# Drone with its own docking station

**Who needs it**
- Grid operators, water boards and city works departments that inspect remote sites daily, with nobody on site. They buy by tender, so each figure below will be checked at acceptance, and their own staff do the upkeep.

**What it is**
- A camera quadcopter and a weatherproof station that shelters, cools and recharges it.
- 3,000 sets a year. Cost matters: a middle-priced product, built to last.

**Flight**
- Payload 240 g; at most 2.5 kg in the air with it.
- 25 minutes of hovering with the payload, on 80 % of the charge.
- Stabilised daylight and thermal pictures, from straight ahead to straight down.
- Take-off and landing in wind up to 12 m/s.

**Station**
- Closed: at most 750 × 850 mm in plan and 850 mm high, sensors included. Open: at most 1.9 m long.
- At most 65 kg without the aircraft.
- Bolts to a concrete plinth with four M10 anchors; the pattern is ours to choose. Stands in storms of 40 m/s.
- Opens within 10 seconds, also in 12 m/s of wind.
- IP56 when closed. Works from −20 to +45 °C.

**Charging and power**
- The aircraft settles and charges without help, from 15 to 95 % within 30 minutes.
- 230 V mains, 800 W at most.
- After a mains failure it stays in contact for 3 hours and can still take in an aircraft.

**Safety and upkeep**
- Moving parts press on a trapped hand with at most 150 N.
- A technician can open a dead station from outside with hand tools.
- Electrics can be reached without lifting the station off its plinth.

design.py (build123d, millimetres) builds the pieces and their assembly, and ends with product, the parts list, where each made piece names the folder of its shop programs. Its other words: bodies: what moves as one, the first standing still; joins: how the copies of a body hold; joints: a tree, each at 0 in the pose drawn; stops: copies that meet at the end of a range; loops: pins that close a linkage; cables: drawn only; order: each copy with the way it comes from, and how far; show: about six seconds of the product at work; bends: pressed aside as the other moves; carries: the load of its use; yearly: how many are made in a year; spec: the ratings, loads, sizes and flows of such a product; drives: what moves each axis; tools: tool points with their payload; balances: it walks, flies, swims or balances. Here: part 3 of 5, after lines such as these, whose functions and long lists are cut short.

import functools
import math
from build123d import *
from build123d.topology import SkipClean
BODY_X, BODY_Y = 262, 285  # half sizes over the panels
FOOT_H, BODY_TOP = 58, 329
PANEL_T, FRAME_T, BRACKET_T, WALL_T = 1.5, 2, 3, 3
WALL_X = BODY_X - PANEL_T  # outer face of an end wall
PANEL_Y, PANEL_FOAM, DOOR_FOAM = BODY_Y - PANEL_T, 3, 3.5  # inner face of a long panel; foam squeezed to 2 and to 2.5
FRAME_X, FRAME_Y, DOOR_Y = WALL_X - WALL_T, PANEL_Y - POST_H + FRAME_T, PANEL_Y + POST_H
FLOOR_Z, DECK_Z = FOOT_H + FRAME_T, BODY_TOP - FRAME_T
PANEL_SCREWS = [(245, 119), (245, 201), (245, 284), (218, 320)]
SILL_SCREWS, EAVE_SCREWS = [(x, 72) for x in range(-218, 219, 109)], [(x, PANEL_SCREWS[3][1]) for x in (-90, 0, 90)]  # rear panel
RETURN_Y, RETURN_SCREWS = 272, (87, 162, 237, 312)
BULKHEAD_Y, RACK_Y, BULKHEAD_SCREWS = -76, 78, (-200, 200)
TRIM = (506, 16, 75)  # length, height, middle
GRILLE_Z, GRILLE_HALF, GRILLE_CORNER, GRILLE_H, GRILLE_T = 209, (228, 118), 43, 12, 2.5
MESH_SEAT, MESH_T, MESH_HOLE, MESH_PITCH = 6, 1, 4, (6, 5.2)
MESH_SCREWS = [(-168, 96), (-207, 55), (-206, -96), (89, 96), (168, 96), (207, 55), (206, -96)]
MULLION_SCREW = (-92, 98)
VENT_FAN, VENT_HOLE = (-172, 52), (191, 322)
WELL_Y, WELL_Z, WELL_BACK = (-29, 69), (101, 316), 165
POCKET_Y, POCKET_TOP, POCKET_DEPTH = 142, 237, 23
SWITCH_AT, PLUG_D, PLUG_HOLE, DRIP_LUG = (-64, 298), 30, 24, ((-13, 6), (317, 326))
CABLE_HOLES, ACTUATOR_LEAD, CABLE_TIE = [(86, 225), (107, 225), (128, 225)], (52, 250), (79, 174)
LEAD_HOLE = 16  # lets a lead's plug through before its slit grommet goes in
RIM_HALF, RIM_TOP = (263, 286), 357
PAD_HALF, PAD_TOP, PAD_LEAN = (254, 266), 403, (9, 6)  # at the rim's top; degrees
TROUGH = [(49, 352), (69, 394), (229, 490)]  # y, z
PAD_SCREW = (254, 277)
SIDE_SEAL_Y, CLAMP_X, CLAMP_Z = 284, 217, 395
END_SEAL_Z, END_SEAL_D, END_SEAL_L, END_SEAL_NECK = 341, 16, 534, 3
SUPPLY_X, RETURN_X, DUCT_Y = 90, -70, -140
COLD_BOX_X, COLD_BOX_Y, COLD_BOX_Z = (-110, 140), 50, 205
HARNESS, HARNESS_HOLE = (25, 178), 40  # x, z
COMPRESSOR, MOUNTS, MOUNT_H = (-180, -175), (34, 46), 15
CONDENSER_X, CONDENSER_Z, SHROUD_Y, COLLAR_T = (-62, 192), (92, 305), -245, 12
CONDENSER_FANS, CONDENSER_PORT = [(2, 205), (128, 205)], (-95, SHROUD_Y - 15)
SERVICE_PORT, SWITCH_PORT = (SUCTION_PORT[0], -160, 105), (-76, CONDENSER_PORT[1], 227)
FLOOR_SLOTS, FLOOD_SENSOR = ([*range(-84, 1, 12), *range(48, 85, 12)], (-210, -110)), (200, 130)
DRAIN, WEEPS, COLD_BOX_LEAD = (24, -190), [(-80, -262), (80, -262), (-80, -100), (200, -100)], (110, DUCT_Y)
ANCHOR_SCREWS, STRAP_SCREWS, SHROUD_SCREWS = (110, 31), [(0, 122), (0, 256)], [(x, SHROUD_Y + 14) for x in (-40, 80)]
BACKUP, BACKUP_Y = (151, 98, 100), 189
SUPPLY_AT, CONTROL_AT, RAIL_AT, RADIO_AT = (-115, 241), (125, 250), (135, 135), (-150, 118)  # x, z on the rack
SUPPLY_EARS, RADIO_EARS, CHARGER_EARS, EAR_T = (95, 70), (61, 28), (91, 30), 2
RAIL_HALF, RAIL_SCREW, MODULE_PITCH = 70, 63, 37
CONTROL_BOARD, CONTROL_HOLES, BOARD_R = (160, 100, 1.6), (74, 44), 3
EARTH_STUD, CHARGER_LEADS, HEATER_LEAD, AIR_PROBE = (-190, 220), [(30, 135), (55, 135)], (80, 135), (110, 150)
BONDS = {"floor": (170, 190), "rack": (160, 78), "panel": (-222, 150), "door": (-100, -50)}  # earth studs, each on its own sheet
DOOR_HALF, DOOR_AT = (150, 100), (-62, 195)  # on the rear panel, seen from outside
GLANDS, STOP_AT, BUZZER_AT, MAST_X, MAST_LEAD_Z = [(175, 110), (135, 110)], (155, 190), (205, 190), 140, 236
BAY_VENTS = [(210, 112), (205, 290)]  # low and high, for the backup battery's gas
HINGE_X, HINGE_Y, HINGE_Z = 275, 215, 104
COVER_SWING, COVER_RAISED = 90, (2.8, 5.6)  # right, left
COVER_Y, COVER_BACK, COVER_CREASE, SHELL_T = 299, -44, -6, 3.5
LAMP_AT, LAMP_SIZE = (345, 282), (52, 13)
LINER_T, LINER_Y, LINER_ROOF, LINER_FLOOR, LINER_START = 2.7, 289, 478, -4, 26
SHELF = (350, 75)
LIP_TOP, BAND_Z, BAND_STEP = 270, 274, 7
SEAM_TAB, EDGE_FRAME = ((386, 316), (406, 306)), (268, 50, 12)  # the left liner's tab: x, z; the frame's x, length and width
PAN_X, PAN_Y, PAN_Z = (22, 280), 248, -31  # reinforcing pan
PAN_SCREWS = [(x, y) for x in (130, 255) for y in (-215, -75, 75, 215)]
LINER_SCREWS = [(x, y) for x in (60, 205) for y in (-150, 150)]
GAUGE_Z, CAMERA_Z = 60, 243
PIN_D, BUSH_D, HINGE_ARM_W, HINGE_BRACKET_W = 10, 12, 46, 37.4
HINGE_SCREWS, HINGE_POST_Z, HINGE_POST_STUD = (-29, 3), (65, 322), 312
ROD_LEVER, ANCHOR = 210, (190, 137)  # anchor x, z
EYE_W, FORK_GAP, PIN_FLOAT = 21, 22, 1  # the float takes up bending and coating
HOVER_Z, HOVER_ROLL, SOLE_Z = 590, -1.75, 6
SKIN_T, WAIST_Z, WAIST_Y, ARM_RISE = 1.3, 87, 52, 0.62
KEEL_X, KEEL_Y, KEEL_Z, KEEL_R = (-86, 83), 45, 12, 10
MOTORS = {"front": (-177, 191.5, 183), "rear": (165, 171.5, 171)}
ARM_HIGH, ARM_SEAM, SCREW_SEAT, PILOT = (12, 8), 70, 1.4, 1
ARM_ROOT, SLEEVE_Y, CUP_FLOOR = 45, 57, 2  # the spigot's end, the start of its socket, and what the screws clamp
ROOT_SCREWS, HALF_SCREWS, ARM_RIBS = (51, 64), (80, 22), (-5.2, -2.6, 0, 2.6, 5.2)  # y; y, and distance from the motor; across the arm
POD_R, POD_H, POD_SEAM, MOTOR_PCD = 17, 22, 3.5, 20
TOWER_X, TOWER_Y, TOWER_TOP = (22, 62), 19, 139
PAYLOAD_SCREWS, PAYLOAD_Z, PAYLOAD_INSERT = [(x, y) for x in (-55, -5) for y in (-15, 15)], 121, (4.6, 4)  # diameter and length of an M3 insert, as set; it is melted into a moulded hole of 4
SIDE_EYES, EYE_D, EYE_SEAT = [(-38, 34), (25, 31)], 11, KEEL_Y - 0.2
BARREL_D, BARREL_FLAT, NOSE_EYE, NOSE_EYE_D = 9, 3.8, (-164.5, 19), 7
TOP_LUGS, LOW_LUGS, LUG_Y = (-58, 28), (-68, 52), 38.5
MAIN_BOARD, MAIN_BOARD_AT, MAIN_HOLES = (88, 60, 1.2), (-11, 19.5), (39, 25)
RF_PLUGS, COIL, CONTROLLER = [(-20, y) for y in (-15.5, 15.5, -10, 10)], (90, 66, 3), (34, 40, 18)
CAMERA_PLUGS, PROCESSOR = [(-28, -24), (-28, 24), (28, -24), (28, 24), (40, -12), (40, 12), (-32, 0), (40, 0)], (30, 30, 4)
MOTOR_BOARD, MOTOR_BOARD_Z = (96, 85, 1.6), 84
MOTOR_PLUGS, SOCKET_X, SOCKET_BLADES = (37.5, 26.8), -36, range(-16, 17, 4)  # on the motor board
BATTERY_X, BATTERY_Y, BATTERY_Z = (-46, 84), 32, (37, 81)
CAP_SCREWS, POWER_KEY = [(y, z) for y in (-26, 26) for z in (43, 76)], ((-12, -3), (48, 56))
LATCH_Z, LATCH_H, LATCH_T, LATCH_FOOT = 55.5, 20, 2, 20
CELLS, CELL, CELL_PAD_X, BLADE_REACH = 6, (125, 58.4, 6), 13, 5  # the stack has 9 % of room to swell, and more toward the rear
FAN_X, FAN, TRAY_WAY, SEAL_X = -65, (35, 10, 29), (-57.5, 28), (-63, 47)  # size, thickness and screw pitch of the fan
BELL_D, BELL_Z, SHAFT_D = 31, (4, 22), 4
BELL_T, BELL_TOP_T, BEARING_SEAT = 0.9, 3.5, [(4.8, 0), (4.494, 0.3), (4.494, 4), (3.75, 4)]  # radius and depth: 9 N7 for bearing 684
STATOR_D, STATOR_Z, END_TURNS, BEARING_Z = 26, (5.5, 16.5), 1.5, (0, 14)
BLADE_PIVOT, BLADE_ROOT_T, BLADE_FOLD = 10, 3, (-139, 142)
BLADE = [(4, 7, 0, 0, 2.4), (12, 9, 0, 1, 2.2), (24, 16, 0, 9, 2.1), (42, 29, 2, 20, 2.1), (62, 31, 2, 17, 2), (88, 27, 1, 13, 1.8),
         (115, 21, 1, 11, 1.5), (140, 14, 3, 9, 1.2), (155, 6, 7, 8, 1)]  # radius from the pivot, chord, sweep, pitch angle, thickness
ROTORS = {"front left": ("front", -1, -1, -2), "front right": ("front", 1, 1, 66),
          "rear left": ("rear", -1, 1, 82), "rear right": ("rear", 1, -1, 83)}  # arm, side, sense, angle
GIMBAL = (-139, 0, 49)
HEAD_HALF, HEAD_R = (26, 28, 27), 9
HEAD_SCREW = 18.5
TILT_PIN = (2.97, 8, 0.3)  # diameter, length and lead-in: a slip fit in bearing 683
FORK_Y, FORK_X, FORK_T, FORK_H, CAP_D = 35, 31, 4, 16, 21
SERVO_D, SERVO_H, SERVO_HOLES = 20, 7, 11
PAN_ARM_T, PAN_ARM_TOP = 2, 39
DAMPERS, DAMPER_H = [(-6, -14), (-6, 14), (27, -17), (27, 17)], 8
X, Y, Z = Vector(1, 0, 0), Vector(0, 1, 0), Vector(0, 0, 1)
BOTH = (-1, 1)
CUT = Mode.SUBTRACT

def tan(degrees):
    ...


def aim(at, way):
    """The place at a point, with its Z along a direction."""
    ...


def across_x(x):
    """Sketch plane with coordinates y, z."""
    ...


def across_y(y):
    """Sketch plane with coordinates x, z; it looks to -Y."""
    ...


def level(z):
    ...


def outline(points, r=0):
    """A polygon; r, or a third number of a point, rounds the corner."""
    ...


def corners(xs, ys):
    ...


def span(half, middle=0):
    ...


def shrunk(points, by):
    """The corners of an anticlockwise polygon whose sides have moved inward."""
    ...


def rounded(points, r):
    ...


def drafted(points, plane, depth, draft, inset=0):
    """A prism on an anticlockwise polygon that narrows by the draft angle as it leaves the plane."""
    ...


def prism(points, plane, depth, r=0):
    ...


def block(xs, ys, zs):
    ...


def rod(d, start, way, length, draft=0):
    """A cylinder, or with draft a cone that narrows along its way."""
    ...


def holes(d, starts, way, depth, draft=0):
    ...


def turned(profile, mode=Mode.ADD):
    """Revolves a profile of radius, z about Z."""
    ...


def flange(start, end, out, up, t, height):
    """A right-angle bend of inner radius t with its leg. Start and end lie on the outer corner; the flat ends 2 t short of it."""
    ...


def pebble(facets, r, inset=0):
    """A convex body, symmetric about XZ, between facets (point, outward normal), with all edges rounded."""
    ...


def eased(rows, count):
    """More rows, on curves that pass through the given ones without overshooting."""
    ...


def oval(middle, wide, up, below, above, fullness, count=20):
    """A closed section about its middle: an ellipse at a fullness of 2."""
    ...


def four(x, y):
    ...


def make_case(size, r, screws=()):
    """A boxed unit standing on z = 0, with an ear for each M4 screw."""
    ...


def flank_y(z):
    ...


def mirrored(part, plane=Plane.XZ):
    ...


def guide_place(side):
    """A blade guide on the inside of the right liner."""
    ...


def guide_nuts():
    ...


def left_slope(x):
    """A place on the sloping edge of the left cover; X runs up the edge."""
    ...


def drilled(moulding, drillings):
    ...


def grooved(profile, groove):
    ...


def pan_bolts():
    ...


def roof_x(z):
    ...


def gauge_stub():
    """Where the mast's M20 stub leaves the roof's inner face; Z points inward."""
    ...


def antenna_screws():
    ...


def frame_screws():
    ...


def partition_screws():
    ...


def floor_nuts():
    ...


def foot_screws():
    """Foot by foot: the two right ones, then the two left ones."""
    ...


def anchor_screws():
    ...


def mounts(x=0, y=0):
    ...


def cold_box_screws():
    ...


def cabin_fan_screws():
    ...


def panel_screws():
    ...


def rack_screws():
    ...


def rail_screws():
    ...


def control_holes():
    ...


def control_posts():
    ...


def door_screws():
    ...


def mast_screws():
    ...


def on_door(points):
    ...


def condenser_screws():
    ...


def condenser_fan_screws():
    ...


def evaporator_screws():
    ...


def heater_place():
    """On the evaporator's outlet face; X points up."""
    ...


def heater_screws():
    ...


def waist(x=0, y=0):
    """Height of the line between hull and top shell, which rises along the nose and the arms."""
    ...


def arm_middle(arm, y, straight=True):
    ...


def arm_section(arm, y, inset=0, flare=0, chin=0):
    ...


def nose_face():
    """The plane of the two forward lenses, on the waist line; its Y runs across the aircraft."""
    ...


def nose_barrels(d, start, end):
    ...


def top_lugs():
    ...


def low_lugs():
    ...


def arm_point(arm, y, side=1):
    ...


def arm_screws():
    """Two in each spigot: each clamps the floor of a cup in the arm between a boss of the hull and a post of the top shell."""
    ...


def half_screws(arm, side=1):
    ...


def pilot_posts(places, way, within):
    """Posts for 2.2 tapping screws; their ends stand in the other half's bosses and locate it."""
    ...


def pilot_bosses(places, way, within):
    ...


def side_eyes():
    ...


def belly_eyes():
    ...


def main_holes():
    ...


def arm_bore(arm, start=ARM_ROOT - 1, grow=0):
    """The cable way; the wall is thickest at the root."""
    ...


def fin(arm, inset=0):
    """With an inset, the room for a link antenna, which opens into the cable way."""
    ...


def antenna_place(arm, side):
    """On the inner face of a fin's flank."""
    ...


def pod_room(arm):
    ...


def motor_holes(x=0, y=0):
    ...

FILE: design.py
@functools.cache
def right_arm(arm):
    x, y, z = MOTORS[arm]
    ring = lambda r, at: oval((x, y, at), X * r, Y, r, r, 2)
    girth = [(x + POD_R * math.sin(k * math.pi / 10), y - POD_R * math.cos(k * math.pi / 10)) for k in range(20)]
    seam = Wire([Edge.make_spline([(a, b, min(waist(y=b), z - POD_SEAM)) for a, b in girth], periodic=True, parameters=list(range(21)))])
    with BuildPart() as tube:
        add(Solid.make_loft([arm_section(arm, at) for at in (ARM_SEAM, y - 3)], ruled=True))
        add(Solid.make_loft([arm_section(arm, at, SKIN_T + 0.16) for at in (ARM_ROOT, ARM_SEAM + 2)], ruled=True))
        add(Solid.make_loft([ring(POD_R - 2, z - POD_H), ring(POD_R - 0.8, z - POD_H + 1), seam, ring(POD_R - 0.6, z)], ruled=True))
        add(fin(arm))
        add([arm_bore(arm), pod_room(arm), fin(arm, SKIN_T)], mode=CUT)
        holes(2.8, [(*p, z) for p in motor_holes(x, y)], -Z, 2.5)
        holes(10, [(x, y, z)], -Z, 2.5)
        holes(4.5, [(x - MOTOR_PCD / 2, y, z)], -Z, 2.5)
    return tube.part


def below_arm_seam(arm, lift=0):
    """The fuselage's seam runs on along each arm and levels off under the motor."""
    top = MOTORS[arm][2] - POD_SEAM
    knee = WAIST_Y + (top - WAIST_Z) / ARM_RISE
    return prism([(0, WAIST_Z - WAIST_Y * ARM_RISE + lift), (knee, top + lift), (280, top + lift), (280, 0), (0, 0)], across_x(-260), 520)


@functools.cache
def upper_arm(arm):
    cups = [arm_point(arm, y) for y in ROOT_SCREWS]
    with BuildPart() as half:
        add(right_arm(arm))
        add(below_arm_seam(arm), mode=CUT)
        add([(rod(7.6, at, Z, 20, -1) & arm_bore(arm, grow=0.6)).solid() for at in cups])
        holes(5.1, [at + Z * CUP_FLOOR for at in cups], Z, 20, -1)
        holes(2.5, cups, Z, CUP_FLOOR)
        pilot_posts(half_screws(arm), Z, arm_bore(arm, grow=0.6))
    return half.part


def arm_rib(arm, aside):
    """Half sunk in the arm's underside, between its two screws."""
    near, far = (arm_section(arm, at.Y + by).edge().intersect(across_x(arm_middle(arm, at.Y + by).X + aside)) for at, by in zip(half_screws(arm), (8, -8)))
    start, end = (Vector(min(ends, key=lambda v: v.Z)) + Z * 0.4 for ends in (near, far))
    return rod(1.6, start, end - start, (end - start).length)


@functools.cache
def lower_arm(arm):
    with BuildPart() as half:
        add(right_arm(arm))
        add(below_arm_seam(arm), mode=Mode.INTERSECT)
        holes(7.5, [arm_point(arm, y) for y in ROOT_SCREWS], -Z, 20)
        pilot_bosses(half_screws(arm), -Z, arm_bore(arm, grow=0.6))
        add([arm_rib(arm, aside) for aside in ARM_RIBS])
    return half.part


def pod_breather(arm, side=1):
    """Diameter, start, way and depth of the hole in a rear pod's outer side."""
    x, y, z = MOTORS[arm]
    out = Vector(0.4, side).normalized()
    return [(2.5, Vector(x, side * y, z - 2 * POD_SEAM) + out * POD_R, -out, 5)] * (arm == "rear")


def make_front_right_arm():
    return upper_arm("front")


def make_front_left_arm():
    return mirrored(make_front_right_arm())


def make_rear_right_arm():
    return upper_arm("rear")


def make_rear_left_arm():
    return mirrored(make_rear_right_arm())


def make_front_right_arm_cover():
    return lower_arm("front")


def make_front_left_arm_cover():
    return mirrored(make_front_right_arm_cover())


def make_rear_right_arm_cover():
    return drilled(lower_arm("rear"), pod_breather("rear"))


def make_rear_left_arm_cover():
    return mirrored(make_rear_right_arm_cover())


def make_arm_lamp():
    """Navigation light in a ribbed silicone plug; it closes a pod from below and pulls out to bare the motor's screws."""
    with BuildPart() as lamp:
        turned([(0, -3.5), (8, -3.5, 8), (POD_R - 3.75, 0), (POD_R - 3.4, 0.4), (POD_R - 3.75, 1.4), (POD_R - 3.4, 1.8), (POD_R - 4, 3), (0, 3)])
    return lamp.part


def make_vision_camera():
    """Its bezel stops on the skin."""
    r = BARREL_D / 2
    with BuildPart() as camera:
        turned([(0, -5), (r - 0.5, -5), (r, -4.5), (r, 0), (EYE_D / 2, 0), (EYE_D / 2, 1.2), (3.6, 1.2), (3.2, 0.5), (1.5, 1.2, 3), (0, 1.2)])
        add(block((BARREL_FLAT, r), span(r), (-5, 0)), mode=CUT)
    return camera.part


def make_nose_camera():
    """A stereo pair on one bar."""
    with BuildPart() as camera:
        add([*nose_barrels(NOSE_EYE_D, -11.5, -0.5), nose_face() * block(span(2.5), span(NOSE_EYE[1]), (-11.5, -8))])
    return camera.part


def battery_body(inset=0):
    front, rear = BATTERY_X
    section = rounded(corners(span(BATTERY_Y), BATTERY_Z), 3.5)
    return drafted(section, across_x(rear + 3 + bool(inset)), front + inset - rear - 3 - bool(inset), 0.5, inset)


def make_battery_case():
    with BuildPart() as case:
        add(battery_body())
        add(battery_body(SKIN_T), mode=CUT)
        add(block((BATTERY_X[0], BATTERY_X[0] + 2), span(SOCKET_BLADES[-1] + 3), (69, 76)), mode=CUT)  # contacts
    return case.part


def battery_cap_body(inset=0):
    plan = rounded(corners(span(BATTERY_Y + 2), (BATTERY_Z[0] - 1, BATTERY_Z[1] + 2)), 7)
    return drafted(plan, across_x(BATTERY_X[1] + 3), 5 - inset / 2, 25, inset)


def make_battery_cap():
    rim, rear = BATTERY_X[1] + 3, BATTERY_X[1] + 8
    with BuildPart() as cap:
        add(battery_cap_body())
        add(battery_cap_body(3.2), mode=CUT)
        add([block((rim, rear - 1), span(0.7, s * (LATCH_FOOT + 2)), span(LATCH_H / 2 - 1, LATCH_Z)) for s in BOTH])  # bear on the latches' feet
        add(block((rim, rim + LATCH_T), span(KEEL_Y), span(LATCH_H / 2 + 0.1, LATCH_Z)), mode=CUT)
        add(drafted(rounded(corners(span(17), (42, 62)), 3), across_x(rear), 1, 20))
        add(drafted(rounded(corners(span(15), (44, 60)), 2), across_x(rear + 1), -1, 20), mode=CUT)
        add(prism(shrunk(rounded(corners(*POWER_KEY), 2), -0.1), across_x(rear), -2), mode=CUT)
        holes(4.4, [(rear, *p) for p in CAP_SCREWS], -X, 0.6)
        holes(2.3, [(rear, *p) for p in CAP_SCREWS], -X, 2)
    return cap.part


def make_power_key():
    with BuildPart() as key:
        add(prism(corners(*POWER_KEY), across_x(BATTERY_X[1] + 3), 5.8, 2))
        chamfer(key.faces().sort_by(Axis.X)[-1].edges(), 0.4)
    return key.part


def make_right_latch():
    """A sprung paddle whose barb drops into the hull; a fingernail under its tip frees it. The cap's screws clamp its foot on the pack's end plate,
    and a key on the foot hooks behind the case's wall. About its middle height."""
    side, rim, t, key = KEEL_Y + 1, BATTERY_X[1] + 3, LATCH_T, BATTERY_Y - SKIN_T - 0.1
    foot = [(rim, key), (rim - 1.8, key), (rim - 1.8, key - 1.6), (rim, key - 1.6), (rim, LATCH_FOOT), (rim + t, LATCH_FOOT)]
    with BuildPart() as latch:
        plan = [(52.5, side + 1.3), (55.5, side), (81, side, 8), (rim, 36.5, 3), *foot, (rim + t, 37.1, 5), (82.1, side + t, 10), (56, side + t), (52.5, side + 3.3)]
        for way in BOTH:
            add(drafted(plan, level(0), way * LATCH_H / 2, 0.6))
        add(prism([(52, -7, 4), (80, -10), (95, -10), (95, 10), (52, 10, 4)], across_y(60), 50), mode=Mode.INTERSECT)
        barb = [(56, side + 0.4), (59.5, side - 1.3), (61, side - 1.3), (61, side + 0.4)]
        thumb = [(65, side + 1), (79, side + 1), (77.5, side + t + 0.5), (66.5, side + t + 0.5)]
        add([drafted(plan, level(0), way * 6, 0.6) for plan in (barb, thumb) for way in BOTH])
    return latch.part


def make_left_latch():
    return mirrored(make_right_latch())


# ======== Aircraft: rotors
def blade_sections():
    for r, chord, sweep, pitch, thick in eased(BLADE, 24):
        c, s = math.cos(math.radians(pitch)), math.sin(math.radians(pitch))
        middle = Vector(r, -sweep, BLADE_ROOT_T / 2 + max(r - 12, 0) * tan(2))
        yield oval(middle, Vector(0, c, s) * (chord / 2), Vector(0, -s, c), 0.4 * thick, 0.6 * thick, 2.2, 12)


@functools.cache
def make_blade_ccw():
    with BuildPart() as blade:
        add(Solid.make_loft(list(blade_sections())))
        add(rod(12, (0, 0, 0), Z, BLADE_ROOT_T))
        holes(4.2, [(0, 0, 0)], Z, BLADE_ROOT_T)
    return blade.part


def make_blade_cw():
    return mirrored(make_blade_ccw())


def motor_base_outside():
    top = BEARING_Z[1] + 4
    return [(BELL_D / 2, 0), (BELL_D / 2, 3), (7, 3), (7, STATOR_Z[0]), (5.98, STATOR_Z[0]), (5.98, top - 0.3), (5.7, top)]


def make_motor_base():
    """Flange and bearing tube; the stator is bonded on the tube."""
    outside = motor_base_outside()
    with BuildPart() as base:
        turned([*outside, *((r, outside[-1][1] - z) for r, z in BEARING_SEAT), *BEARING_SEAT[::-1]])
        holes(2.5, motor_holes(), Z, 3)
        holes(4.5, [(-MOTOR_PCD / 2, 0)], Z, 3)
    return base.part


def bell_vents():
    return [(10 * math.cos(math.radians(a)), 10 * math.sin(math.radians(a))) for a in (60, 120, 240, 300)]


def make_motor_bell():
    (low, top), r = BELL_Z, BELL_D / 2
    with BuildPart() as bell:
        turned([(r - BELL_T, low), (r, low), (r, top - 1), (r - 1, top), (SHAFT_D / 2, top), (SHAFT_D / 2, top - BELL_TOP_T), (r - BELL_T, top - BELL_TOP_T)])
        holes(3, [(s * BLADE_PIVOT, 0, top) for s in BOTH], -Z, BELL_TOP_T)
        holes(4.5, [(*p, top) for p in bell_vents()], -Z, BELL_TOP_T)
    return bell.part


def make_hub_plate():
    with BuildPart() as plate:
        with BuildSketch():
            SlotCenterToCenter(2 * BLADE_PIVOT, 11)
            with Locations((-BLADE_PIVOT, 0), (0, 0), (BLADE_PIVOT, 0)):
                Circle(2.1, mode=CUT)
        extrude(amount=1)
    return plate.part


# ======== Aircraft: gimbal
@functools.cache
def head_body(inset=0):
    (a, b, c), lean = HEAD_HALF, tan(1.5)
    around = [((s * a, 0, 0), (s, lean, 0)) for s in BOTH] + [((0, 0, s * c), (0, lean, s)) for s in BOTH]
    around += [((s * 20, 0, t * 20), (s, lean * 1.4, t)) for s in BOTH for t in BOTH]
    return pebble([*around, ((0, b, 0), (0, 1, 0))], HEAD_R, inset)


def camera_window():
    return prism([(-19, -11.5), (0, -12), (19, -11.5), (19, 11.5), (0, 12), (-19, 11.5)], across_x(-60), 38)


def head_screws():
    return [Z * (s * HEAD_SCREW) for s in BOTH]


def camera_shell(side):
    wall = HEAD_HALF[1]
    with BuildPart() as shell:
        add(head_body())
        add([head_body(SKIN_T), camera_window(), block(span(40), (0, -side * 40), span(40))], mode=CUT)
        if side > 0:
            holes(2.3, [(0, wall, s * SERVO_HOLES / 2) for s in BOTH], -Y, SKIN_T)
            holes(4, [(0, wall, 0)], -Y, SKIN_T)
            pilot_bosses(head_screws(), Y, head_body(SKIN_T / 3))
        else:
            pilot_posts(head_screws(), -Y, head_body(SKIN_T / 3))
            add(rod(11, (0, 1 - wall, 0), -Y, FORK_Y - wall, 1))
            holes(7.05, [(0, 1 - FORK_Y, 0)], Y, 3)  # bearing 683
            holes(5.6, [(0, 1 - FORK_Y, 0)], Y, 8, 1)
    return shell.part


def make_right_camera_shell():
    return camera_shell(1)


def make_left_camera_shell():
    return camera_shell(-1)


def make_gimbal_fork():
    a, b, t = FORK_X + 0.3, FORK_Y + 0.3, FORK_T - 0.6
    flank = [(0.15, -11), (0, -2.8), (0, 2.8), (0.15, 11)]
    cap = rod(CAP_D, (0, 0, 0), Y, FORK_T) & prism(flank + [(FORK_T - y, -z) for y, z in flank], across_x(-11), 22)
    with BuildPart() as fork:
        plan = [(0, -b - t), (a + t, -b - t, 14), (a + t, b + t, 14), (0, b + t), (0, b), (a, b, 14 - t), (a, -b, 14 - t), (0, -b)]
        for way in BOTH:
            add(drafted(plan, level(0), way * FORK_H / 2, 2))
        add([Rot(0, 0, turn) * Pos(0, out, 0) * cap for turn, out in ((0, FORK_Y), (-90, FORK_X), (180, FORK_Y))])
        for d, depth in ((2.3, FORK_T), (4.4, 2)):
            holes(d, [(s * SERVO_HOLES / 2, FORK_Y + FORK_T, 0) for s in BOTH], -Y, depth)
            holes(d, [(FORK_X, s * SERVO_HOLES / 2, 0) for s in BOTH], X, depth)
        holes(3.1, [(0, -FORK_Y - FORK_T, 0)], Y, FORK_T)
        holes(3, [(0, FORK_Y, 0)], Y, FORK_T)
        holes(3, [(FORK_X, 0, 0)], X, FORK_T)
    return fork.part


def make_tilt_pin():
    d, length, lead_in = TILT_PIN
    with BuildPart() as pin:
        turned(corners((0, d / 2), (0, length)))
        chamfer(pin.edges().filter_by(GeomType.CIRCLE), lead_in)
    return pin.part


def make_pan_arm():
    t, back, top, half = PAN_ARM_T, FORK_X + FORK_T + SERVO_H, PAN_ARM_TOP, SERVO_D / 2
    outer = [(-half, -half), (back + t, -half), (back + t, 17, 2 * t), (back + t - top + 17, top, 2 * t), (-half, top)]
    with BuildPart() as arm:
        add(prism(outer, across_y(half), 2 * half))
        inner = shrunk(outer, t)
        add(prism([(-20, -20), (back, -20), *inner[2:4], (-20, top - t)], across_y(half), 2 * half), mode=CUT)
        fillet(arm.edges().filter_by(Axis.X).group_by(Axis.Z)[0] + arm.edges().filter_by(Axis.Z).group_by(Axis.X)[0], 8)
        for d, y in ((2.3, -SERVO_HOLES / 2), (3, 0), (2.3, SERVO_HOLES / 2)):
            holes(d, [(0, y, top)], -Z, t)
            holes(d, [(back, y, 0)], X, t)
    return arm.part


def make_damper_plate():
    with BuildPart() as plate:
        (x0, y0), (x1, y1) = DAMPERS[1], DAMPERS[3]
        extrude(outline([(x0 - 4.5, -y0 - 4.5), (x1 + 4.5, -y1 - 4.5), (x1 + 4.5, y1 + 4.5), (x0 - 4.5, y0 + 4.5)], 4), PANEL_T)
        holes(3.2, DAMPERS + [(0, 0)], Z, PANEL_T)
        holes(2.3, [(0, s * SERVO_HOLES / 2) for s in BOTH], Z, PANEL_T)
    return plate.part


def make_damper():
    """A mushroom head at each end buttons through a plate."""
    half = [(0, -PANEL_T - 1.5), (1.3, -PANEL_T - 1.5), (2.4, -PANEL_T - 0.5), (2.4, -PANEL_T), (1.6, -PANEL_T), (1.6, 0), (3, 0), (3, 1), (2, 1.5)]
    with BuildPart() as damper:
        turned([*half, (4, DAMPER_H / 2, 2), *((r, DAMPER_H - z) for r, z in half[::-1])])
    return damper.part

def make_lead_bush():
    with BuildPart() as bush:
        turned([(1, -PAN_ARM_T), (1.6, -PAN_ARM_T), (1.6, 0), (2.4, 0), (2.4, 0.5), (1, 0.5)])
    return bush.part


def make_servo_stator():
    """Gimbal motor with a hollow shaft; both parts stand on the stator's mounting face."""
    with BuildPart() as stator:
        turned([(1.5, 0), (SERVO_D / 2, 0), (SERVO_D / 2, 3.4), (3, 3.4), (3, SERVO_H - 0.5), (1.5, SERVO_H - 0.5)])
        holes(2, [(0, s * SERVO_HOLES / 2) for s in BOTH], Z, 3.4)
    return stator.part


def make_servo_rotor():
    with BuildPart() as rotor:
        turned(corners((3.03, SERVO_D / 2), (3.6, SERVO_H)))
        holes(2, [(0, s * SERVO_HOLES / 2, SERVO_H) for s in BOTH], -Z, 3.4)
    return rotor.part


def make_lens_module():
    with BuildPart() as module:
        add([prism(corners(span(20), span(13)), across_x(-22), 38, 1), block((-25.5, -22), span(18.95), span(11.45))])
        for d, y, z in ((12, 11, 4), (9, -1, 5), (11, -12, 4), (7, 12, -7), (6, 1, -6), (6, -7, -7), (4, -14, -7)):
            holes(d, [(-25.5, y, z)], X, 1.5, 20)
    return module.part


def make_stator():
    """Twelve wound teeth."""
    with BuildPart() as stator:
        turned(corners((6, 7.5), STATOR_Z))
        winding = block((7.8, 11.6), span(1.9), (STATOR_Z[0] - END_TURNS, STATOR_Z[1] + END_TURNS))
        tooth = block((7, 12), span(1.2), STATOR_Z).fuse(block((11.8, 14), span(2.6), STATOR_Z), winding)
        add([Rot(0, 0, 30 * k) * tooth for k in range(12)])
        add(rod(STATOR_D, (0, 0), Z, 20), mode=Mode.INTERSECT)
    return stator.part


def shaft_profile():
    """Radius, z from the lower end: bearing seat, collar, and the seat that is pressed into the bell."""
    r, collar, top = SHAFT_D / 2, BEARING_Z[1] + 4, BELL_Z[1] + BLADE_ROOT_T + 1.6
    return [(r - 0.3, -2), (r, -1.7), (r, collar), (2.7, collar), (2.7, collar + 0.5), (r + 0.015, collar + 0.5), (r + 0.015, top - 0.3), (r - 0.3, top)]


def shaft_groove():
    """DIN 6799 size 3.2."""
    return 1.6, BEARING_Z[0] - 0.65, BEARING_Z[0]


def make_motor_shaft():
    return grooved(shaft_profile(), shaft_groove())


def tray_ways():
    return [(TRAY_WAY[0], s * TRAY_WAY[1]) for s in BOTH]


def fan_screws(x=0):
    return [(x + a, b) for a, b in four(FAN[2] / 2, FAN[2] / 2)]


def make_battery_tray():
    """Its two cheeks close in with the battery's draft and lead the nose on to the socket. It parts the fan's suction side from its pressure side."""
    cheek = lambda x, s: Vector(x, s * (BATTERY_Y + 1.3 - (BATTERY_X[1] - x) * tan(0.5)))
    out = lambda s: Vector(-tan(0.5), s).normalized()
    (front, rear), half = (KEEL_X[0] + 1.5, KEEL_X[1] - 2), KEEL_Y - 1.5
    with BuildPart() as tray:
        add(prism([tuple(cheek(x, s) - out(s) * 2)[:2] for x, s in corners((-60, 76), BOTH)], level(0), 1))
        add(prism(corners((-80, BATTERY_X[0]), span(35)), level(0), 1, 2))
        for s in BOTH:
            flange(cheek(-44, s), cheek(44, s), out(s), Z, 1, 10)
        add([prism([(end, -half, 8.5), (inner, -half, 1), (inner, half, 1), (end, half, 8.5)], level(0), 1) for end, inner in zip((front, rear), SEAL_X)])
        holes(2.5, low_lugs(), Z, 1)
        holes(FAN[0] - 3, [(FAN_X, 0)], Z, 1)
        holes(3.4, fan_screws(FAN_X), Z, 1)
        holes(LEAD_HOLE, tray_ways(), Z, 1)
        add([block(span(4.5, x), (y, 1.4 * y), (0, 1)) for x, y in tray_ways()], mode=CUT)
    return tray.part


def make_tray_seal():
    """Closes the gap between a side of the tray and the hull. About its middle plane."""
    with BuildPart() as seal:
        with BuildSketch():
            add(outline(corners(SEAL_X, (BATTERY_Y - 6, KEEL_Y - 0.5))))
            add([outline(corners(span(BARREL_D / 2, x), span(6, KEEL_Y))) for x, _ in SIDE_EYES], mode=CUT)
            add(outline(corners(*(span(LEAD_HOLE / 2 + 0.6, at) for at in TRAY_WAY)), 3), mode=CUT)
        extrude(amount=PANEL_FOAM / 2, both=True)
    return seal.part


def make_glide():
    with BuildPart() as glide:
        turned([(0, 0), (4, 0), (1.5, 1.1), (0, 1.1)])
    return glide.part


def sink_section():
    """It fills the belly from side to side; the outer fins stop under the tray's seals."""
    fins = [p for y in range(40, -41, -4) for top in [10.5 if abs(y) < 26 else 8] for p in ((y + 0.5, 1.5), (y + 0.5, top), (y - 0.5, top), (y - 0.5, 1.5))]
    return [(fins[-1][0], 0), (fins[0][0], 0), *fins[1:-1]]


def make_heat_sink():
    with BuildPart() as sink:
        add(prism(sink_section(), across_x(RF_PLUGS[0][0] + 2.5), 42))
    return sink.part


def make_charge_coil():
    with BuildPart() as coil:
        with BuildSketch():
            SlotOverall(*COIL[:2])
        extrude(amount=COIL[2])
    return coil.part


def make_charge_controller():
    """A finned block that stands on the fan's outlet."""
    length, width, high = CONTROLLER
    with BuildPart() as unit:
        add(make_case(CONTROLLER, 2))
        add([block(span(12), span(1, y), (0, high)) for y in range(-15, 16, 3)], mode=CUT)
        holes(3, fan_screws(), Z, 7)
    return unit.part


def board(size, screws, d, *pins):
    with BuildPart() as laminate:
        with BuildSketch():
            RectangleRounded(*size[:2], BOARD_R)
            with Locations(*screws):
                Circle(d / 2, mode=CUT)
        extrude(amount=size[2])
        for bore, places in pins:
            holes(bore, places, Z, size[2])
    return laminate.part


def motor_board_holes():
    return four((TOP_LUGS[1] - TOP_LUGS[0]) / 2, LUG_Y)


def make_control_board():
    return board(CONTROL_BOARD, control_holes(), 3.2)


def make_main_board():
    return board(MAIN_BOARD, four(*MAIN_HOLES), 2.5)


def make_motor_board():
    return board(MOTOR_BOARD, motor_board_holes(), 2.5, (2, [(SOCKET_X, y) for y in SOCKET_BLADES]), (3, four(MOTOR_PLUGS[0] + 1.7, MOTOR_PLUGS[1])))


def make_cell_pack():
    """Pouch cells, with the management board and its socket at the front, and an end plate with four tapped posts at the rear."""
    (length, width, thick), start = CELL, BATTERY_X[0] + 6
    low, top = span(CELLS * thick / 2, sum(BATTERY_Z) / 2)
    with BuildPart() as pack:
        add([prism(corners(span(width / 2), (low + k * thick, low + (k + 1) * thick)), across_x(start), length, 2) for k in range(CELLS)])
        add(block((BATTERY_X[0] + SKIN_T, start), span(26), (42, top)))
        add(prism(corners(span(28.8), (low - 1.5, top + 1.5)), across_x(start + length), 2, 2))
        add([rod(4, (start + length, *p), X, 5.4) for p in CAP_SCREWS])
        holes(2, [(start + length + 1, *p) for p in CAP_SCREWS], X, 4.4)
        add([block((BATTERY_X[0], BATTERY_X[0] + BLADE_REACH + 0.5), span(0.5, y), (69.4, 75.6)) for y in SOCKET_BLADES], mode=CUT)
    return pack.part


def make_cell_pad():
    """Squeezed by a third above and below the cells, it lets them swell."""
    with BuildPart() as pad:
        add(prism(corners(span(25), span(25)), level(0), PANEL_FOAM, 3))
    return pad.part


def make_battery_socket():
    with BuildPart() as plug:
        add(block((-10, -0.3), span(SOCKET_BLADES[-1] + 3), (-16, 0)))
        add([block((-0.3, BLADE_REACH), span(0.5, y), (-14, -9)) for y in SOCKET_BLADES])
    return plug.part


# ======== Where the copies stand
def rod_line(raised):
    """From a push rod's anchor to its pin, with the cover raised so far from level."""
    turn = math.radians(raised)
    return Vector(HINGE_X + ROD_LEVER * math.cos(turn) - ANCHOR[0], 0, HINGE_Z + ROD_LEVER * math.sin(turn) - ANCHOR[1])


def on_level(points, z, way=Z, frame=Location()):
    return [frame * aim((*p, z), way) for p in points]


def on_wall(points, y, way, frame=Location()):
    """Places at x, z on an upright sheet; their own X stays level."""
    return [frame * Plane((x, y, z), X, way).location for x, z in points]


def in_each(frames, places):
    return [frame * place for frame in frames for place in places]


HERE = Location()
ENDS = [HERE, Rot(0, 0, 180)]  # right and left, or front and rear
REAR = ENDS[1]
COVERS = [end * Pos(HINGE_X, 0, HINGE_Z) * Rot(0, -raised, 0) for end, raised in zip(ENDS, COVER_RAISED)]
RIGHT, LEFT = COVERS
ACTUATORS = [end * Plane((ANCHOR[0], 0, ANCHOR[1]), rod_line(raised), rod_line(raised).cross(Y)).location for end, raised in zip(ENDS, COVER_RAISED)]
GRILLE = Plane((0, -BODY_Y, GRILLE_Z), X, -Y).location
GAUGE = LEFT * Pos(roof_x(GAUGE_Z), 0, GAUGE_Z) * Rot(0, 90, 0)
AIR = Pos(0, 0, HOVER_Z) * Rot(HOVER_ROLL, 0, 0)
PODS = [AIR * Pos(MOTORS[arm][0], side * MOTORS[arm][1], MOTORS[arm][2]) for arm, side, _, _ in ROTORS.values()]
HUBS = [pod * Rot(0, 0, rotor[3]) for pod, rotor in zip(PODS, ROTORS.values())]
PIVOTS = [end * Pos(BLADE_PIVOT, 0, BELL_Z[1]) for end in ENDS]
HEAD = AIR * Pos(GIMBAL)
SERVOS = [HEAD * Plane(at, x, way).location for at, x, way in (((0, 0, PAN_ARM_TOP + SERVO_H), X, -Z), ((FORK_X + FORK_T + SERVO_H, 0, 0), Z, -X), ((0, FORK_Y, 0), Z, -Y))]
SERVO_ROTORS = [*SERVOS[:2], SERVOS[2] * Rot(0, 0, 90)]
RACK_FACE, FORK_HALF = RACK_Y + FRAME_T, FORK_GAP / 2 + BRACKET_T
BOND_STUDS = [Pos(*BONDS["floor"], FOOT_H), *on_wall([BONDS["rack"]], RACK_Y, Y), *on_wall([BONDS["panel"]], -BODY_Y, Y, REAR),
              *on_wall(on_door([BONDS["door"]]), -DOOR_Y - PANEL_T, Y, REAR)]
BOND_LUGS = [stud * Pos(0, 0, t) for stud, t in zip(BOND_STUDS, (FRAME_T, FRAME_T, PANEL_T, PANEL_T))]
HINGES = in_each(ENDS, [Pos(0, s * HINGE_Y, 0) for s in BOTH])
CLAMPS = in_each(ENDS, [Plane((s * CLAMP_X, -flank_y(CLAMP_Z), CLAMP_Z), X, (0, -1, tan(PAD_LEAN[1]))).location for s in BOTH])
HINGE_PINS = in_each(ENDS, [Plane((HINGE_X, s * (HINGE_Y - (HINGE_ARM_W + PIN_FLOAT) / 2), HINGE_Z), -Z, Y * s).location for s in BOTH])
ROD_PINS = [frame * Plane((x, FORK_HALF + PIN_FLOAT / 2, z), -Z, -Y).location for frames, (x, z) in ((ENDS, ANCHOR), (COVERS, (ROD_LEVER, 0))) for frame in frames]

AT = {
    # Frame
    "Floor": [Pos(0, 0, FOOT_H)],
    "Right foot": ENDS,
    "Left foot": ENDS,
    "Floor nut": on_level(floor_nuts(), FOOT_H, -Z),
    "Floor post": on_wall(SILL_SCREWS, FRAME_Y - FRAME_T, Y),
    "Foot nut": on_level(foot_screws(), FOOT_H - BRACKET_T, -Z),
    "Foot screw": on_level(foot_screws(), FLOOR_Z),
    "End frame": ENDS,
    "Frame nut": in_each(ENDS, [aim((FRAME_X - FRAME_T, s * RETURN_Y, z), -X) for s in BOTH for z in RETURN_SCREWS] + on_level(frame_screws()[3:], DECK_Z - FRAME_T, -Z)),
    "Frame post": in_each(ENDS, [at for s in BOTH for at in on_wall(PANEL_SCREWS[:3], s * (FRAME_Y - FRAME_T), Y * s)]),
    "Frame screw": on_level(frame_screws(), FLOOR_Z + FRAME_T),
    "Bulkhead": [HERE],
    "Rack": [HERE],
    "Bulkhead nut": on_level(partition_screws()[:2], DECK_Z - FRAME_T, -Z),
    "Rack nut": on_level(partition_screws()[2:], DECK_Z - FRAME_T, -Z) + on_wall(rail_screws() + rack_screws(), RACK_Y, -Y),
    "Partition screw": on_level(partition_screws(), FLOOR_Z + FRAME_T),
    "Deck": [Pos(0, 0, BODY_TOP)],
    "Deck nut": on_level(four(*PAD_SCREW) + four(*CHARGER_EARS), DECK_Z, -Z) + on_level(cabin_fan_screws(), BODY_TOP),
    "Deck post": on_wall(panel_screws()[6:], FRAME_T - FRAME_Y, -Y) + on_wall(panel_screws()[6:] + EAVE_SCREWS, FRAME_Y - FRAME_T, Y),
    "Deck screw": on_level(frame_screws() + partition_screws(), BODY_TOP),
    # Panels and grille
    "End wall": ENDS,
    "Cover switch": in_each(ENDS, [aim((WALL_X, *SWITCH_AT), X)]),
    "Cable tie": in_each(ENDS, [Plane((WALL_X - POCKET_DEPTH, *CABLE_TIE), Y, X).location]),
    "Vent panel": [HERE],
    "Rear panel": [REAR],
    "Panel gasket": in_each(ENDS, on_wall([(0, 0)], -FRAME_Y, -Y)),
    "Panel screw": in_each(ENDS, on_wall(panel_screws(), -BODY_Y, -Y)) + on_wall(SILL_SCREWS + EAVE_SCREWS, BODY_Y, Y),
    "Return screw": in_each(ENDS, [aim((BODY_X, s * RETURN_Y, z), X) for s in BOTH for z in RETURN_SCREWS]),
    "Trim strip": on_wall([(0, TRIM[2])], -BODY_Y, -Y),
    "Grille frame": [GRILLE],
    "Narrow mesh": [GRILLE * Pos(0, 0, MESH_SEAT)],
    "Wide mesh": [GRILLE * Pos(0, 0, MESH_SEAT)],
    "Grille nut": on_level([*MESH_SCREWS, MULLION_SCREW], -PANEL_T, -Z, GRILLE),
    "Grille screw": on_level(MESH_SCREWS, MESH_SEAT + MESH_T, Z, GRILLE),
    "Mullion screw": on_level([MULLION_SCREW], 4, Z, GRILLE),
    "Rear nut": on_wall(mast_screws(), -PANEL_Y, Y, REAR),
    "Door post": on_wall(on_door(door_screws()), -PANEL_Y, -Y, REAR),
    "Door gasket": on_wall([DOOR_AT], -BODY_Y, -Y, REAR),
    "Service door": on_wall([DOOR_AT], -DOOR_Y, -Y, REAR),
    "Door screw": on_wall(on_door(door_screws()), -DOOR_Y - PANEL_T, -Y, REAR),
    "Antenna bracket": [REAR * Pos(MAST_X, -BODY_Y, 320)],
    "Bracket screw": on_wall(mast_screws(), -BODY_Y - BRACKET_T, -Y, REAR),
    "Positioning module": [REAR * Pos(MAST_X, -BODY_Y - 100, 320)],
    "Module screw": on_level(four(14, 14), -BRACKET_T, -Z, REAR * Pos(MAST_X, -BODY_Y - 100, 320)),
    # Landing pad
    "Landing pad": [HERE],
    "Pad screw": on_level(four(*PAD_SCREW), BODY_TOP + WALL_T),
    "Seam block": ENDS,
    "Side seal": [HERE],
    "Rear side seal": [HERE],
    "Seal clamp": CLAMPS,
    "Clamp screw": in_each(CLAMPS, [Pos(0, 0, 12)]),
    "End seal": in_each(ENDS, [Plane((RIM_HALF[0] - (END_SEAL_Z - BODY_TOP) * tan(1.5), 0, END_SEAL_Z), (1, 0, tan(1.5)), -Y).location]),
    "Rim heater": in_each(ENDS, [Plane((RIM_HALF[0] - WALL_T - (END_SEAL_Z - BODY_TOP + 1) * tan(1.5), 0, END_SEAL_Z), Y, (-1, 0, -tan(1.5))).location]),
    "Stub grommet": [Pos(0, 0, TROUGH[0][1])],
    "Charger": [Pos(0, 0, BODY_TOP)],
    "Charger screw": on_level(four(*CHARGER_EARS), BODY_TOP + EAR_T),
    # Cooling
    "Compressor": [Pos(*COMPRESSOR, FLOOR_Z + MOUNT_H)],
    "Rubber mount": on_level(mounts(*COMPRESSOR), FLOOR_Z),
    "Mount screw": on_level(mounts(*COMPRESSOR), FOOT_H, -Z),
    "Compressor screw": on_level(mounts(*COMPRESSOR), FLOOR_Z + MOUNT_H + 2),
    "Condenser": [HERE],
    "Fan shroud": [HERE],
    "Condenser collar": on_wall([(0, 0)], COLLAR_T - PANEL_Y, -Y),
    "Shroud nut": on_wall(condenser_fan_screws(), SHROUD_Y, -Y) + on_level(SHROUD_SCREWS, FLOOR_Z + FRAME_T),
    "Condenser screw": on_wall(condenser_screws(), SHROUD_Y + FRAME_T, Y),
    "Shroud screw": on_level(SHROUD_SCREWS, FOOT_H, -Z),
    "Condenser fan": on_wall(CONDENSER_FANS, SHROUD_Y + FRAME_T, Y),
    "Fan screw": on_wall(condenser_fan_screws(), SHROUD_Y + FRAME_T + 25, Y),
    "Intake fan": on_level([VENT_FAN], -PANEL_T, -Z, GRILLE),
    "Intake screw": on_level(four(25, 25), 0, Z, GRILLE * Pos(VENT_FAN)),
    "Cold box": [HERE],
    "Cold box screw": on_level(cold_box_screws(), BODY_TOP),
    "Evaporator": [HERE],
    "Evaporator screw": on_level(evaporator_screws(), COLD_BOX_Z, -Z),
    "Cabin heater": [heater_place()],
    "Heater screw": in_each(heater_screws(), [Pos(0, 0, EAR_T)]),
    "Cabin fan": on_level([(SUPPLY_X, DUCT_Y)], DECK_Z, -Z),
    "Cabin fan screw": on_level(cabin_fan_screws(), DECK_Z - 25, -Z),
    "Air duct": [HERE],
    "Return duct": [HERE],
    "Discharge pipe": [HERE],
    "Liquid pipe": [HERE],
    "Suction pipe": [HERE],
    "Service valve": [aim(SERVICE_PORT, -Y)],
    "Pressure switch": [Pos(SWITCH_PORT)],
    "Drain tube": [Pos(*DRAIN, FOOT_H)],
    "Air probe": [Pos(*AIR_PROBE, BODY_TOP)],
    "Flood sensor": [Pos(*FLOOD_SENSOR, FLOOR_Z)],
    "Sensor screw": on_level(floor_nuts()[-1:], FLOOR_Z + EAR_T),
    # Electrics
    "Power supply": on_wall([SUPPLY_AT], RACK_FACE, Y),
    "Radio unit": on_wall([RADIO_AT], RACK_FACE, Y),
    "Rack screw": on_wall(rack_screws(), RACK_FACE + EAR_T, Y),
    "Rail": on_wall([RAIL_AT], RACK_FACE, Y),
    "Rail screw": on_wall(rail_screws(), RACK_FACE + 1, Y),
    "Breaker": on_wall([(RAIL_AT[0] - MODULE_PITCH, RAIL_AT[1])], RACK_FACE, Y),
    "Surge arrester": on_wall([RAIL_AT], RACK_FACE, Y),
    "Backup breaker": on_wall([(RAIL_AT[0] + MODULE_PITCH, RAIL_AT[1])], RACK_FACE, Y),
    "Control board": on_wall([CONTROL_AT], RACK_Y + 10, Y),
    "Board post": on_wall(control_posts(), RACK_Y, Y),
    "Board screw": on_wall(control_posts(), RACK_Y + 10 + CONTROL_BOARD[2], Y),
    "Backup battery": [Pos(0, BACKUP_Y, FLOOR_Z)],
    "Strap pad": [Pos(0, BACKUP_Y, FLOOR_Z + BACKUP[2] - 5)],
    "Battery strap": [Pos(0, BACKUP_Y, FLOOR_Z)],
    "Strap screw": on_level(STRAP_SCREWS, FLOOR_Z + PANEL_T),
    "Earth stud": [Pos(*EARTH_STUD, FOOT_H)],
    "Earth nut": [Pos(*EARTH_STUD, FLOOR_Z + 1)],
    "Earth lug": [Pos(*EARTH_STUD, FLOOR_Z)],
    "Bond stud": BOND_STUDS,
    "Bond lug": BOND_LUGS,
    "Bond nut": in_each(BOND_LUGS, [Pos(0, 0, 0.8)]),
    "Gland": on_wall(GLANDS, -BODY_Y, -Y, REAR),
    "Bay vent": on_wall(BAY_VENTS, -BODY_Y, -Y, REAR),
    "Gland nut": on_wall(GLANDS + BAY_VENTS, -PANEL_Y, Y, REAR),
    "Stop button": on_wall([STOP_AT], -BODY_Y, -Y, REAR),
    "Buzzer": on_wall([BUZZER_AT], -BODY_Y, -Y, REAR),
    "Stop nut": on_wall([STOP_AT, BUZZER_AT], -PANEL_Y, Y, REAR),
    "Harness grommet": [at for y in (BULKHEAD_Y, RACK_Y) for at in on_wall([HARNESS], y + FRAME_T, Y)],
    "Harness seal": on_wall([HARNESS], BULKHEAD_Y + FRAME_T + 1.2, Y),
    "Wall grommet": in_each(ENDS, [aim((WALL_X - POCKET_DEPTH, *p), X) for p in CABLE_HOLES] + [aim((WELL_BACK, *ACTUATOR_LEAD), X)]),
    "Deck grommet": on_level([*CHARGER_LEADS, HEATER_LEAD], BODY_TOP),
    "Panel grommet": on_wall([(MAST_X, MAST_LEAD_Z)], -BODY_Y, -Y, REAR),
    "Cold box grommet": on_level([COLD_BOX_LEAD], COLD_BOX_Z, -Z),
    "Well seal": in_each(ENDS, [Plane((WELL_BACK, 0, ANCHOR[1]), Y, X).location]),
    # Cover drives
    "Hinge bracket": in_each(HINGES, [Pos(HINGE_X, 0, HINGE_Z)]),
    "Hinge nut": in_each(HINGES, [aim((FRAME_X + BRACKET_T, 0, HINGE_Z + z), X) for z in HINGE_SCREWS]),
    "Hinge post": HINGES,
    "Post stud": in_each(HINGES, [aim((FRAME_X, 0, HINGE_POST_STUD), -X)]),
    "Post nut": in_each(HINGES, [aim((FRAME_X - 2 * FRAME_T, 0, HINGE_POST_STUD), -X)]),
    "Hinge screw": in_each(HINGES, [aim((FRAME_X - 2 * FRAME_T, 0, HINGE_Z + z), -X) for z in HINGE_SCREWS]),
    "Hinge pin": HINGE_PINS,
    "Hinge clip": in_each(HINGE_PINS, [Pos(0, 0, HINGE_ARM_W + PIN_FLOAT + 0.02)]),
    "Anchor plate": in_each(ENDS, [Pos(0, 0, FLOOR_Z)]),
    "Anchor nut": on_level(anchor_screws(), FOOT_H, -Z),
    "Anchor screw": on_level(anchor_screws(), FLOOR_Z + BRACKET_T),
    "Actuator case": ACTUATORS,
    "Actuator rod": [at * Pos(rod_line(raised).length, 0, 0) for at, raised in zip(ACTUATORS, COVER_RAISED)],
    "Rod pin": ROD_PINS,
    "Rod clip": in_each(ROD_PINS, [Pos(0, 0, 2 * FORK_HALF + PIN_FLOAT + 0.02)]),
    # Covers
    "Right shell": [RIGHT],
    "Left shell": [LEFT],
    "Right liner": [RIGHT],
    "Left liner": [LEFT],
    "Right rim cap": [RIGHT],
    "Left rim cap": [LEFT],
    "Cover pan": COVERS,
    "Hinge arm": in_each(COVERS, [Pos(0, s * HINGE_Y, 0) for s in BOTH]),
    "Hinge bush": in_each(COVERS, [aim((0, y + dy, 0), Y * -dy) for y, dy in four(HINGE_Y, HINGE_ARM_W / 2 - BRACKET_T)]),
    "Right rod lug": COVERS,
    "Left rod lug": COVERS,
    "Release bolt": in_each(COVERS, [Pos(ROD_LEVER, 0, 0)]),
    "Release nut": in_each(COVERS, [aim((ROD_LEVER, 0, PAN_Z), -Z)]),
    "Release plug": in_each(COVERS, [aim((ROD_LEVER, 0, COVER_BACK), -Z)]),
    "Cover magnet": in_each(COVERS, [Pos(SWITCH_AT[1] - HINGE_Z, SWITCH_AT[0], LINER_FLOOR - LINER_T) * Rot(180, 0, 0)]),
    "Pan nut": in_each(COVERS, on_level(pan_bolts(), PAN_Z + 2 * BRACKET_T)),
    "Pan bolt": in_each(COVERS, on_level(pan_bolts(), PAN_Z, -Z)),
    "Pan screw": in_each(COVERS, on_level(PAN_SCREWS, PAN_Z + BRACKET_T)),
    "Liner nut": in_each(COVERS, on_level(LINER_SCREWS, PAN_Z, -Z)),
    "Liner screw": in_each(COVERS, on_level(LINER_SCREWS, PAN_Z + BRACKET_T + LINER_T)),
    "Status lamp": in_each(COVERS, [Plane((LAMP_AT[0], s * (LAMP_AT[1] + 1), COVER_CREASE + LAMP_AT[1] + 1 - COVER_Y), X, (0, -s, 1)).offset(SHELL_T).location for s in BOTH]),
    "Blade pad": in_each(COVERS, [Pos(414, s * 180, SHELF[1]) for s in BOTH]),
    "Antenna": in_each(COVERS, [Pos(389, -45, SHELF[1])]),
    "Antenna screw": in_each(COVERS, on_level(antenna_screws(), SHELF[1] + 2)),
    "Seam lip": [RIGHT],
    "Seam heater": [RIGHT],
    "Edge frame": [LEFT * Pos(0, s * (LINER_Y + 8.3), 0) * left_slope(EDGE_FRAME[0]).location for s in BOTH],
    "Near blade guide": [RIGHT * guide_place(-1)],
    "Blade guide": [RIGHT * guide_place(1)],
    "Guide nut": in_each([RIGHT], guide_nuts()),
    "Guide screw": [RIGHT * at * aim((0, 0, -PANEL_T - LINER_T), -Z) for at in guide_nuts()],
    "Cover camera": [LEFT * Plane((LINER_ROOF - (LIP_TOP - CAMERA_Z) * tan(1), 0, CAMERA_Z), -Y, (-1, 0, tan(1))).location],
    "Gauge mast": [GAUGE],
    "Gauge nut": [GAUGE * gauge_stub()],
    "Gauge cups": [GAUGE],
    # Airframe
    "Hull": [AIR],
    "Top shell": [AIR],
    "Belly": [AIR],
    "Front left arm": [AIR],
    "Front left arm cover": [AIR],
    "Front right arm": [AIR],
    "Front right arm cover": [AIR],
    "Rear left arm": [AIR],
    "Rear left arm cover": [AIR],
    "Rear right arm": [AIR],
    "Rear right arm cover": [AIR],
    "Top screw": on_level(top_lugs(), MOTOR_BOARD_Z + MOTOR_BOARD[2] + SCREW_SEAT, Z, AIR),
    "Arm screw": [AIR * aim(p - Z * SCREW_SEAT, -Z) for p in arm_screws()],
    "Arm cover screw": [AIR * aim(p - Z * (PILOT + SCREW_SEAT), -Z) for arm, side, _, _ in ROTORS.values() for p in half_screws(arm, side)],
    "Link antenna": [AIR * antenna_place(arm, side) for arm, side, _, _ in ROTORS.values()],
    "Belly screw": on_level(low_lugs(), 21.6, -Z, AIR),
    "Arm lamp": in_each(PODS, [Pos(0, 0, -POD_H)]),
    "Beacon": [AIR],
    "Payload insert": on_level(PAYLOAD_SCREWS, PAYLOAD_Z - PAYLOAD_INSERT[1], Z, AIR),
    "Side camera": in_each([AIR], side_eyes()),
    "Belly camera": in_each([AIR], belly_eyes()),
    "Nose camera": [AIR],
    # Avionics and battery
    "Main board": [AIR * Pos(MAIN_BOARD_AT[0], 0, MAIN_BOARD_AT[1])],
    "Main board screw": on_level(main_holes(), MAIN_BOARD_AT[1] + MAIN_BOARD[2], Z, AIR),
    "Processor": [AIR * Pos(MAIN_BOARD_AT[0], 0, MAIN_BOARD_AT[1] + MAIN_BOARD[2])],
    "Heat sink": [AIR * Pos(MAIN_BOARD_AT[0], 0, MAIN_BOARD_AT[1] + MAIN_BOARD[2] + PROCESSOR[2])],
    "Charge coil": [AIR * Pos(MAIN_BOARD_AT[0], 0, KEEL_Z + SKIN_T)],
    "Battery tray": [AIR * Pos(0, 0, BATTERY_Z[0] - 1)],
    "Tray grommet": on_level(tray_ways(), BATTERY_Z[0], Z, AIR),
    "Battery glide": on_level([(BATTERY_X[0] + 5, s * 16) for s in BOTH], BATTERY_Z[0], Z, AIR),
    "Tray screw": on_level(low_lugs(), BATTERY_Z[0], Z, AIR),
    "Avionics fan": [AIR * Pos(FAN_X, 0, BATTERY_Z[0])],
    "Charge controller": [AIR * Pos(FAN_X, 0, BATTERY_Z[0] + FAN[1])],
    "Controller screw": on_level(fan_screws(FAN_X), BATTERY_Z[0] - 1, -Z, AIR),
    "Tray seal": [AIR * Pos(0, 0, BATTERY_Z[0] - 1 - PANEL_FOAM / 2) * Rot(turn, 0, 0) for turn in (0, 180)],
    "Motor board": [AIR * Pos(sum(TOP_LUGS) / 2, 0, MOTOR_BOARD_Z)],
    "Battery socket": [AIR * Pos(BATTERY_X[0], 0, MOTOR_BOARD_Z)],
    "Satellite antenna": on_level([(sum(TOWER_X) / 2, 0)], TOWER_TOP - SKIN_T, -Z, AIR),
    "Battery case": [AIR],
    "Battery cap": [AIR],
    "Right latch": [AIR * Pos(0, 0, LATCH_Z)],
    "Left latch": [AIR * Pos(0, 0, LATCH_Z)],
    "Cell pack": [AIR],
    "Cell pad": [AIR * aim((CELL_PAD_X, 0, (sum(BATTERY_Z) + s * CELLS * CELL[2]) / 2), Z * s) for s in BOTH],
    "Power key": [AIR],
    "Cap screw": [AIR * aim((BATTERY_X[1] + 7.4, *p), X) for p in CAP_SCREWS],
    # Rotors
    "Motor base": PODS,
    "Motor screw": in_each(PODS, on_level(motor_holes(), -2.5, -Z)),
    "Outer ring": in_each(PODS, [Pos(0, 0, z) for z in BEARING_Z]),
    "Inner ring": in_each(PODS, [Pos(0, 0, z) for z in BEARING_Z]),
    "Stator": PODS,
    "Magnet ring": in_each(HUBS, [Pos(0, 0, STATOR_Z[0])]),
    "Motor bell": HUBS,
    "Motor shaft": HUBS,
    "Shaft clip": in_each(HUBS, [Pos(0, 0, shaft_groove()[1] + 0.02)]),
    "Blade cw": in_each([hub for hub, rotor in zip(HUBS, ROTORS.values()) if rotor[2] < 0], PIVOTS),
    "Blade ccw": in_each([hub for hub, rotor in zip(HUBS, ROTORS.values()) if rotor[2] > 0], PIVOTS),
    "Blade washer": in_each(in_each(HUBS, PIVOTS), [Pos(0, 0, BLADE_ROOT_T)]),
    "Hub plate": in_each(HUBS, [Pos(0, 0, BELL_Z[1] + BLADE_ROOT_T + 0.6)]),
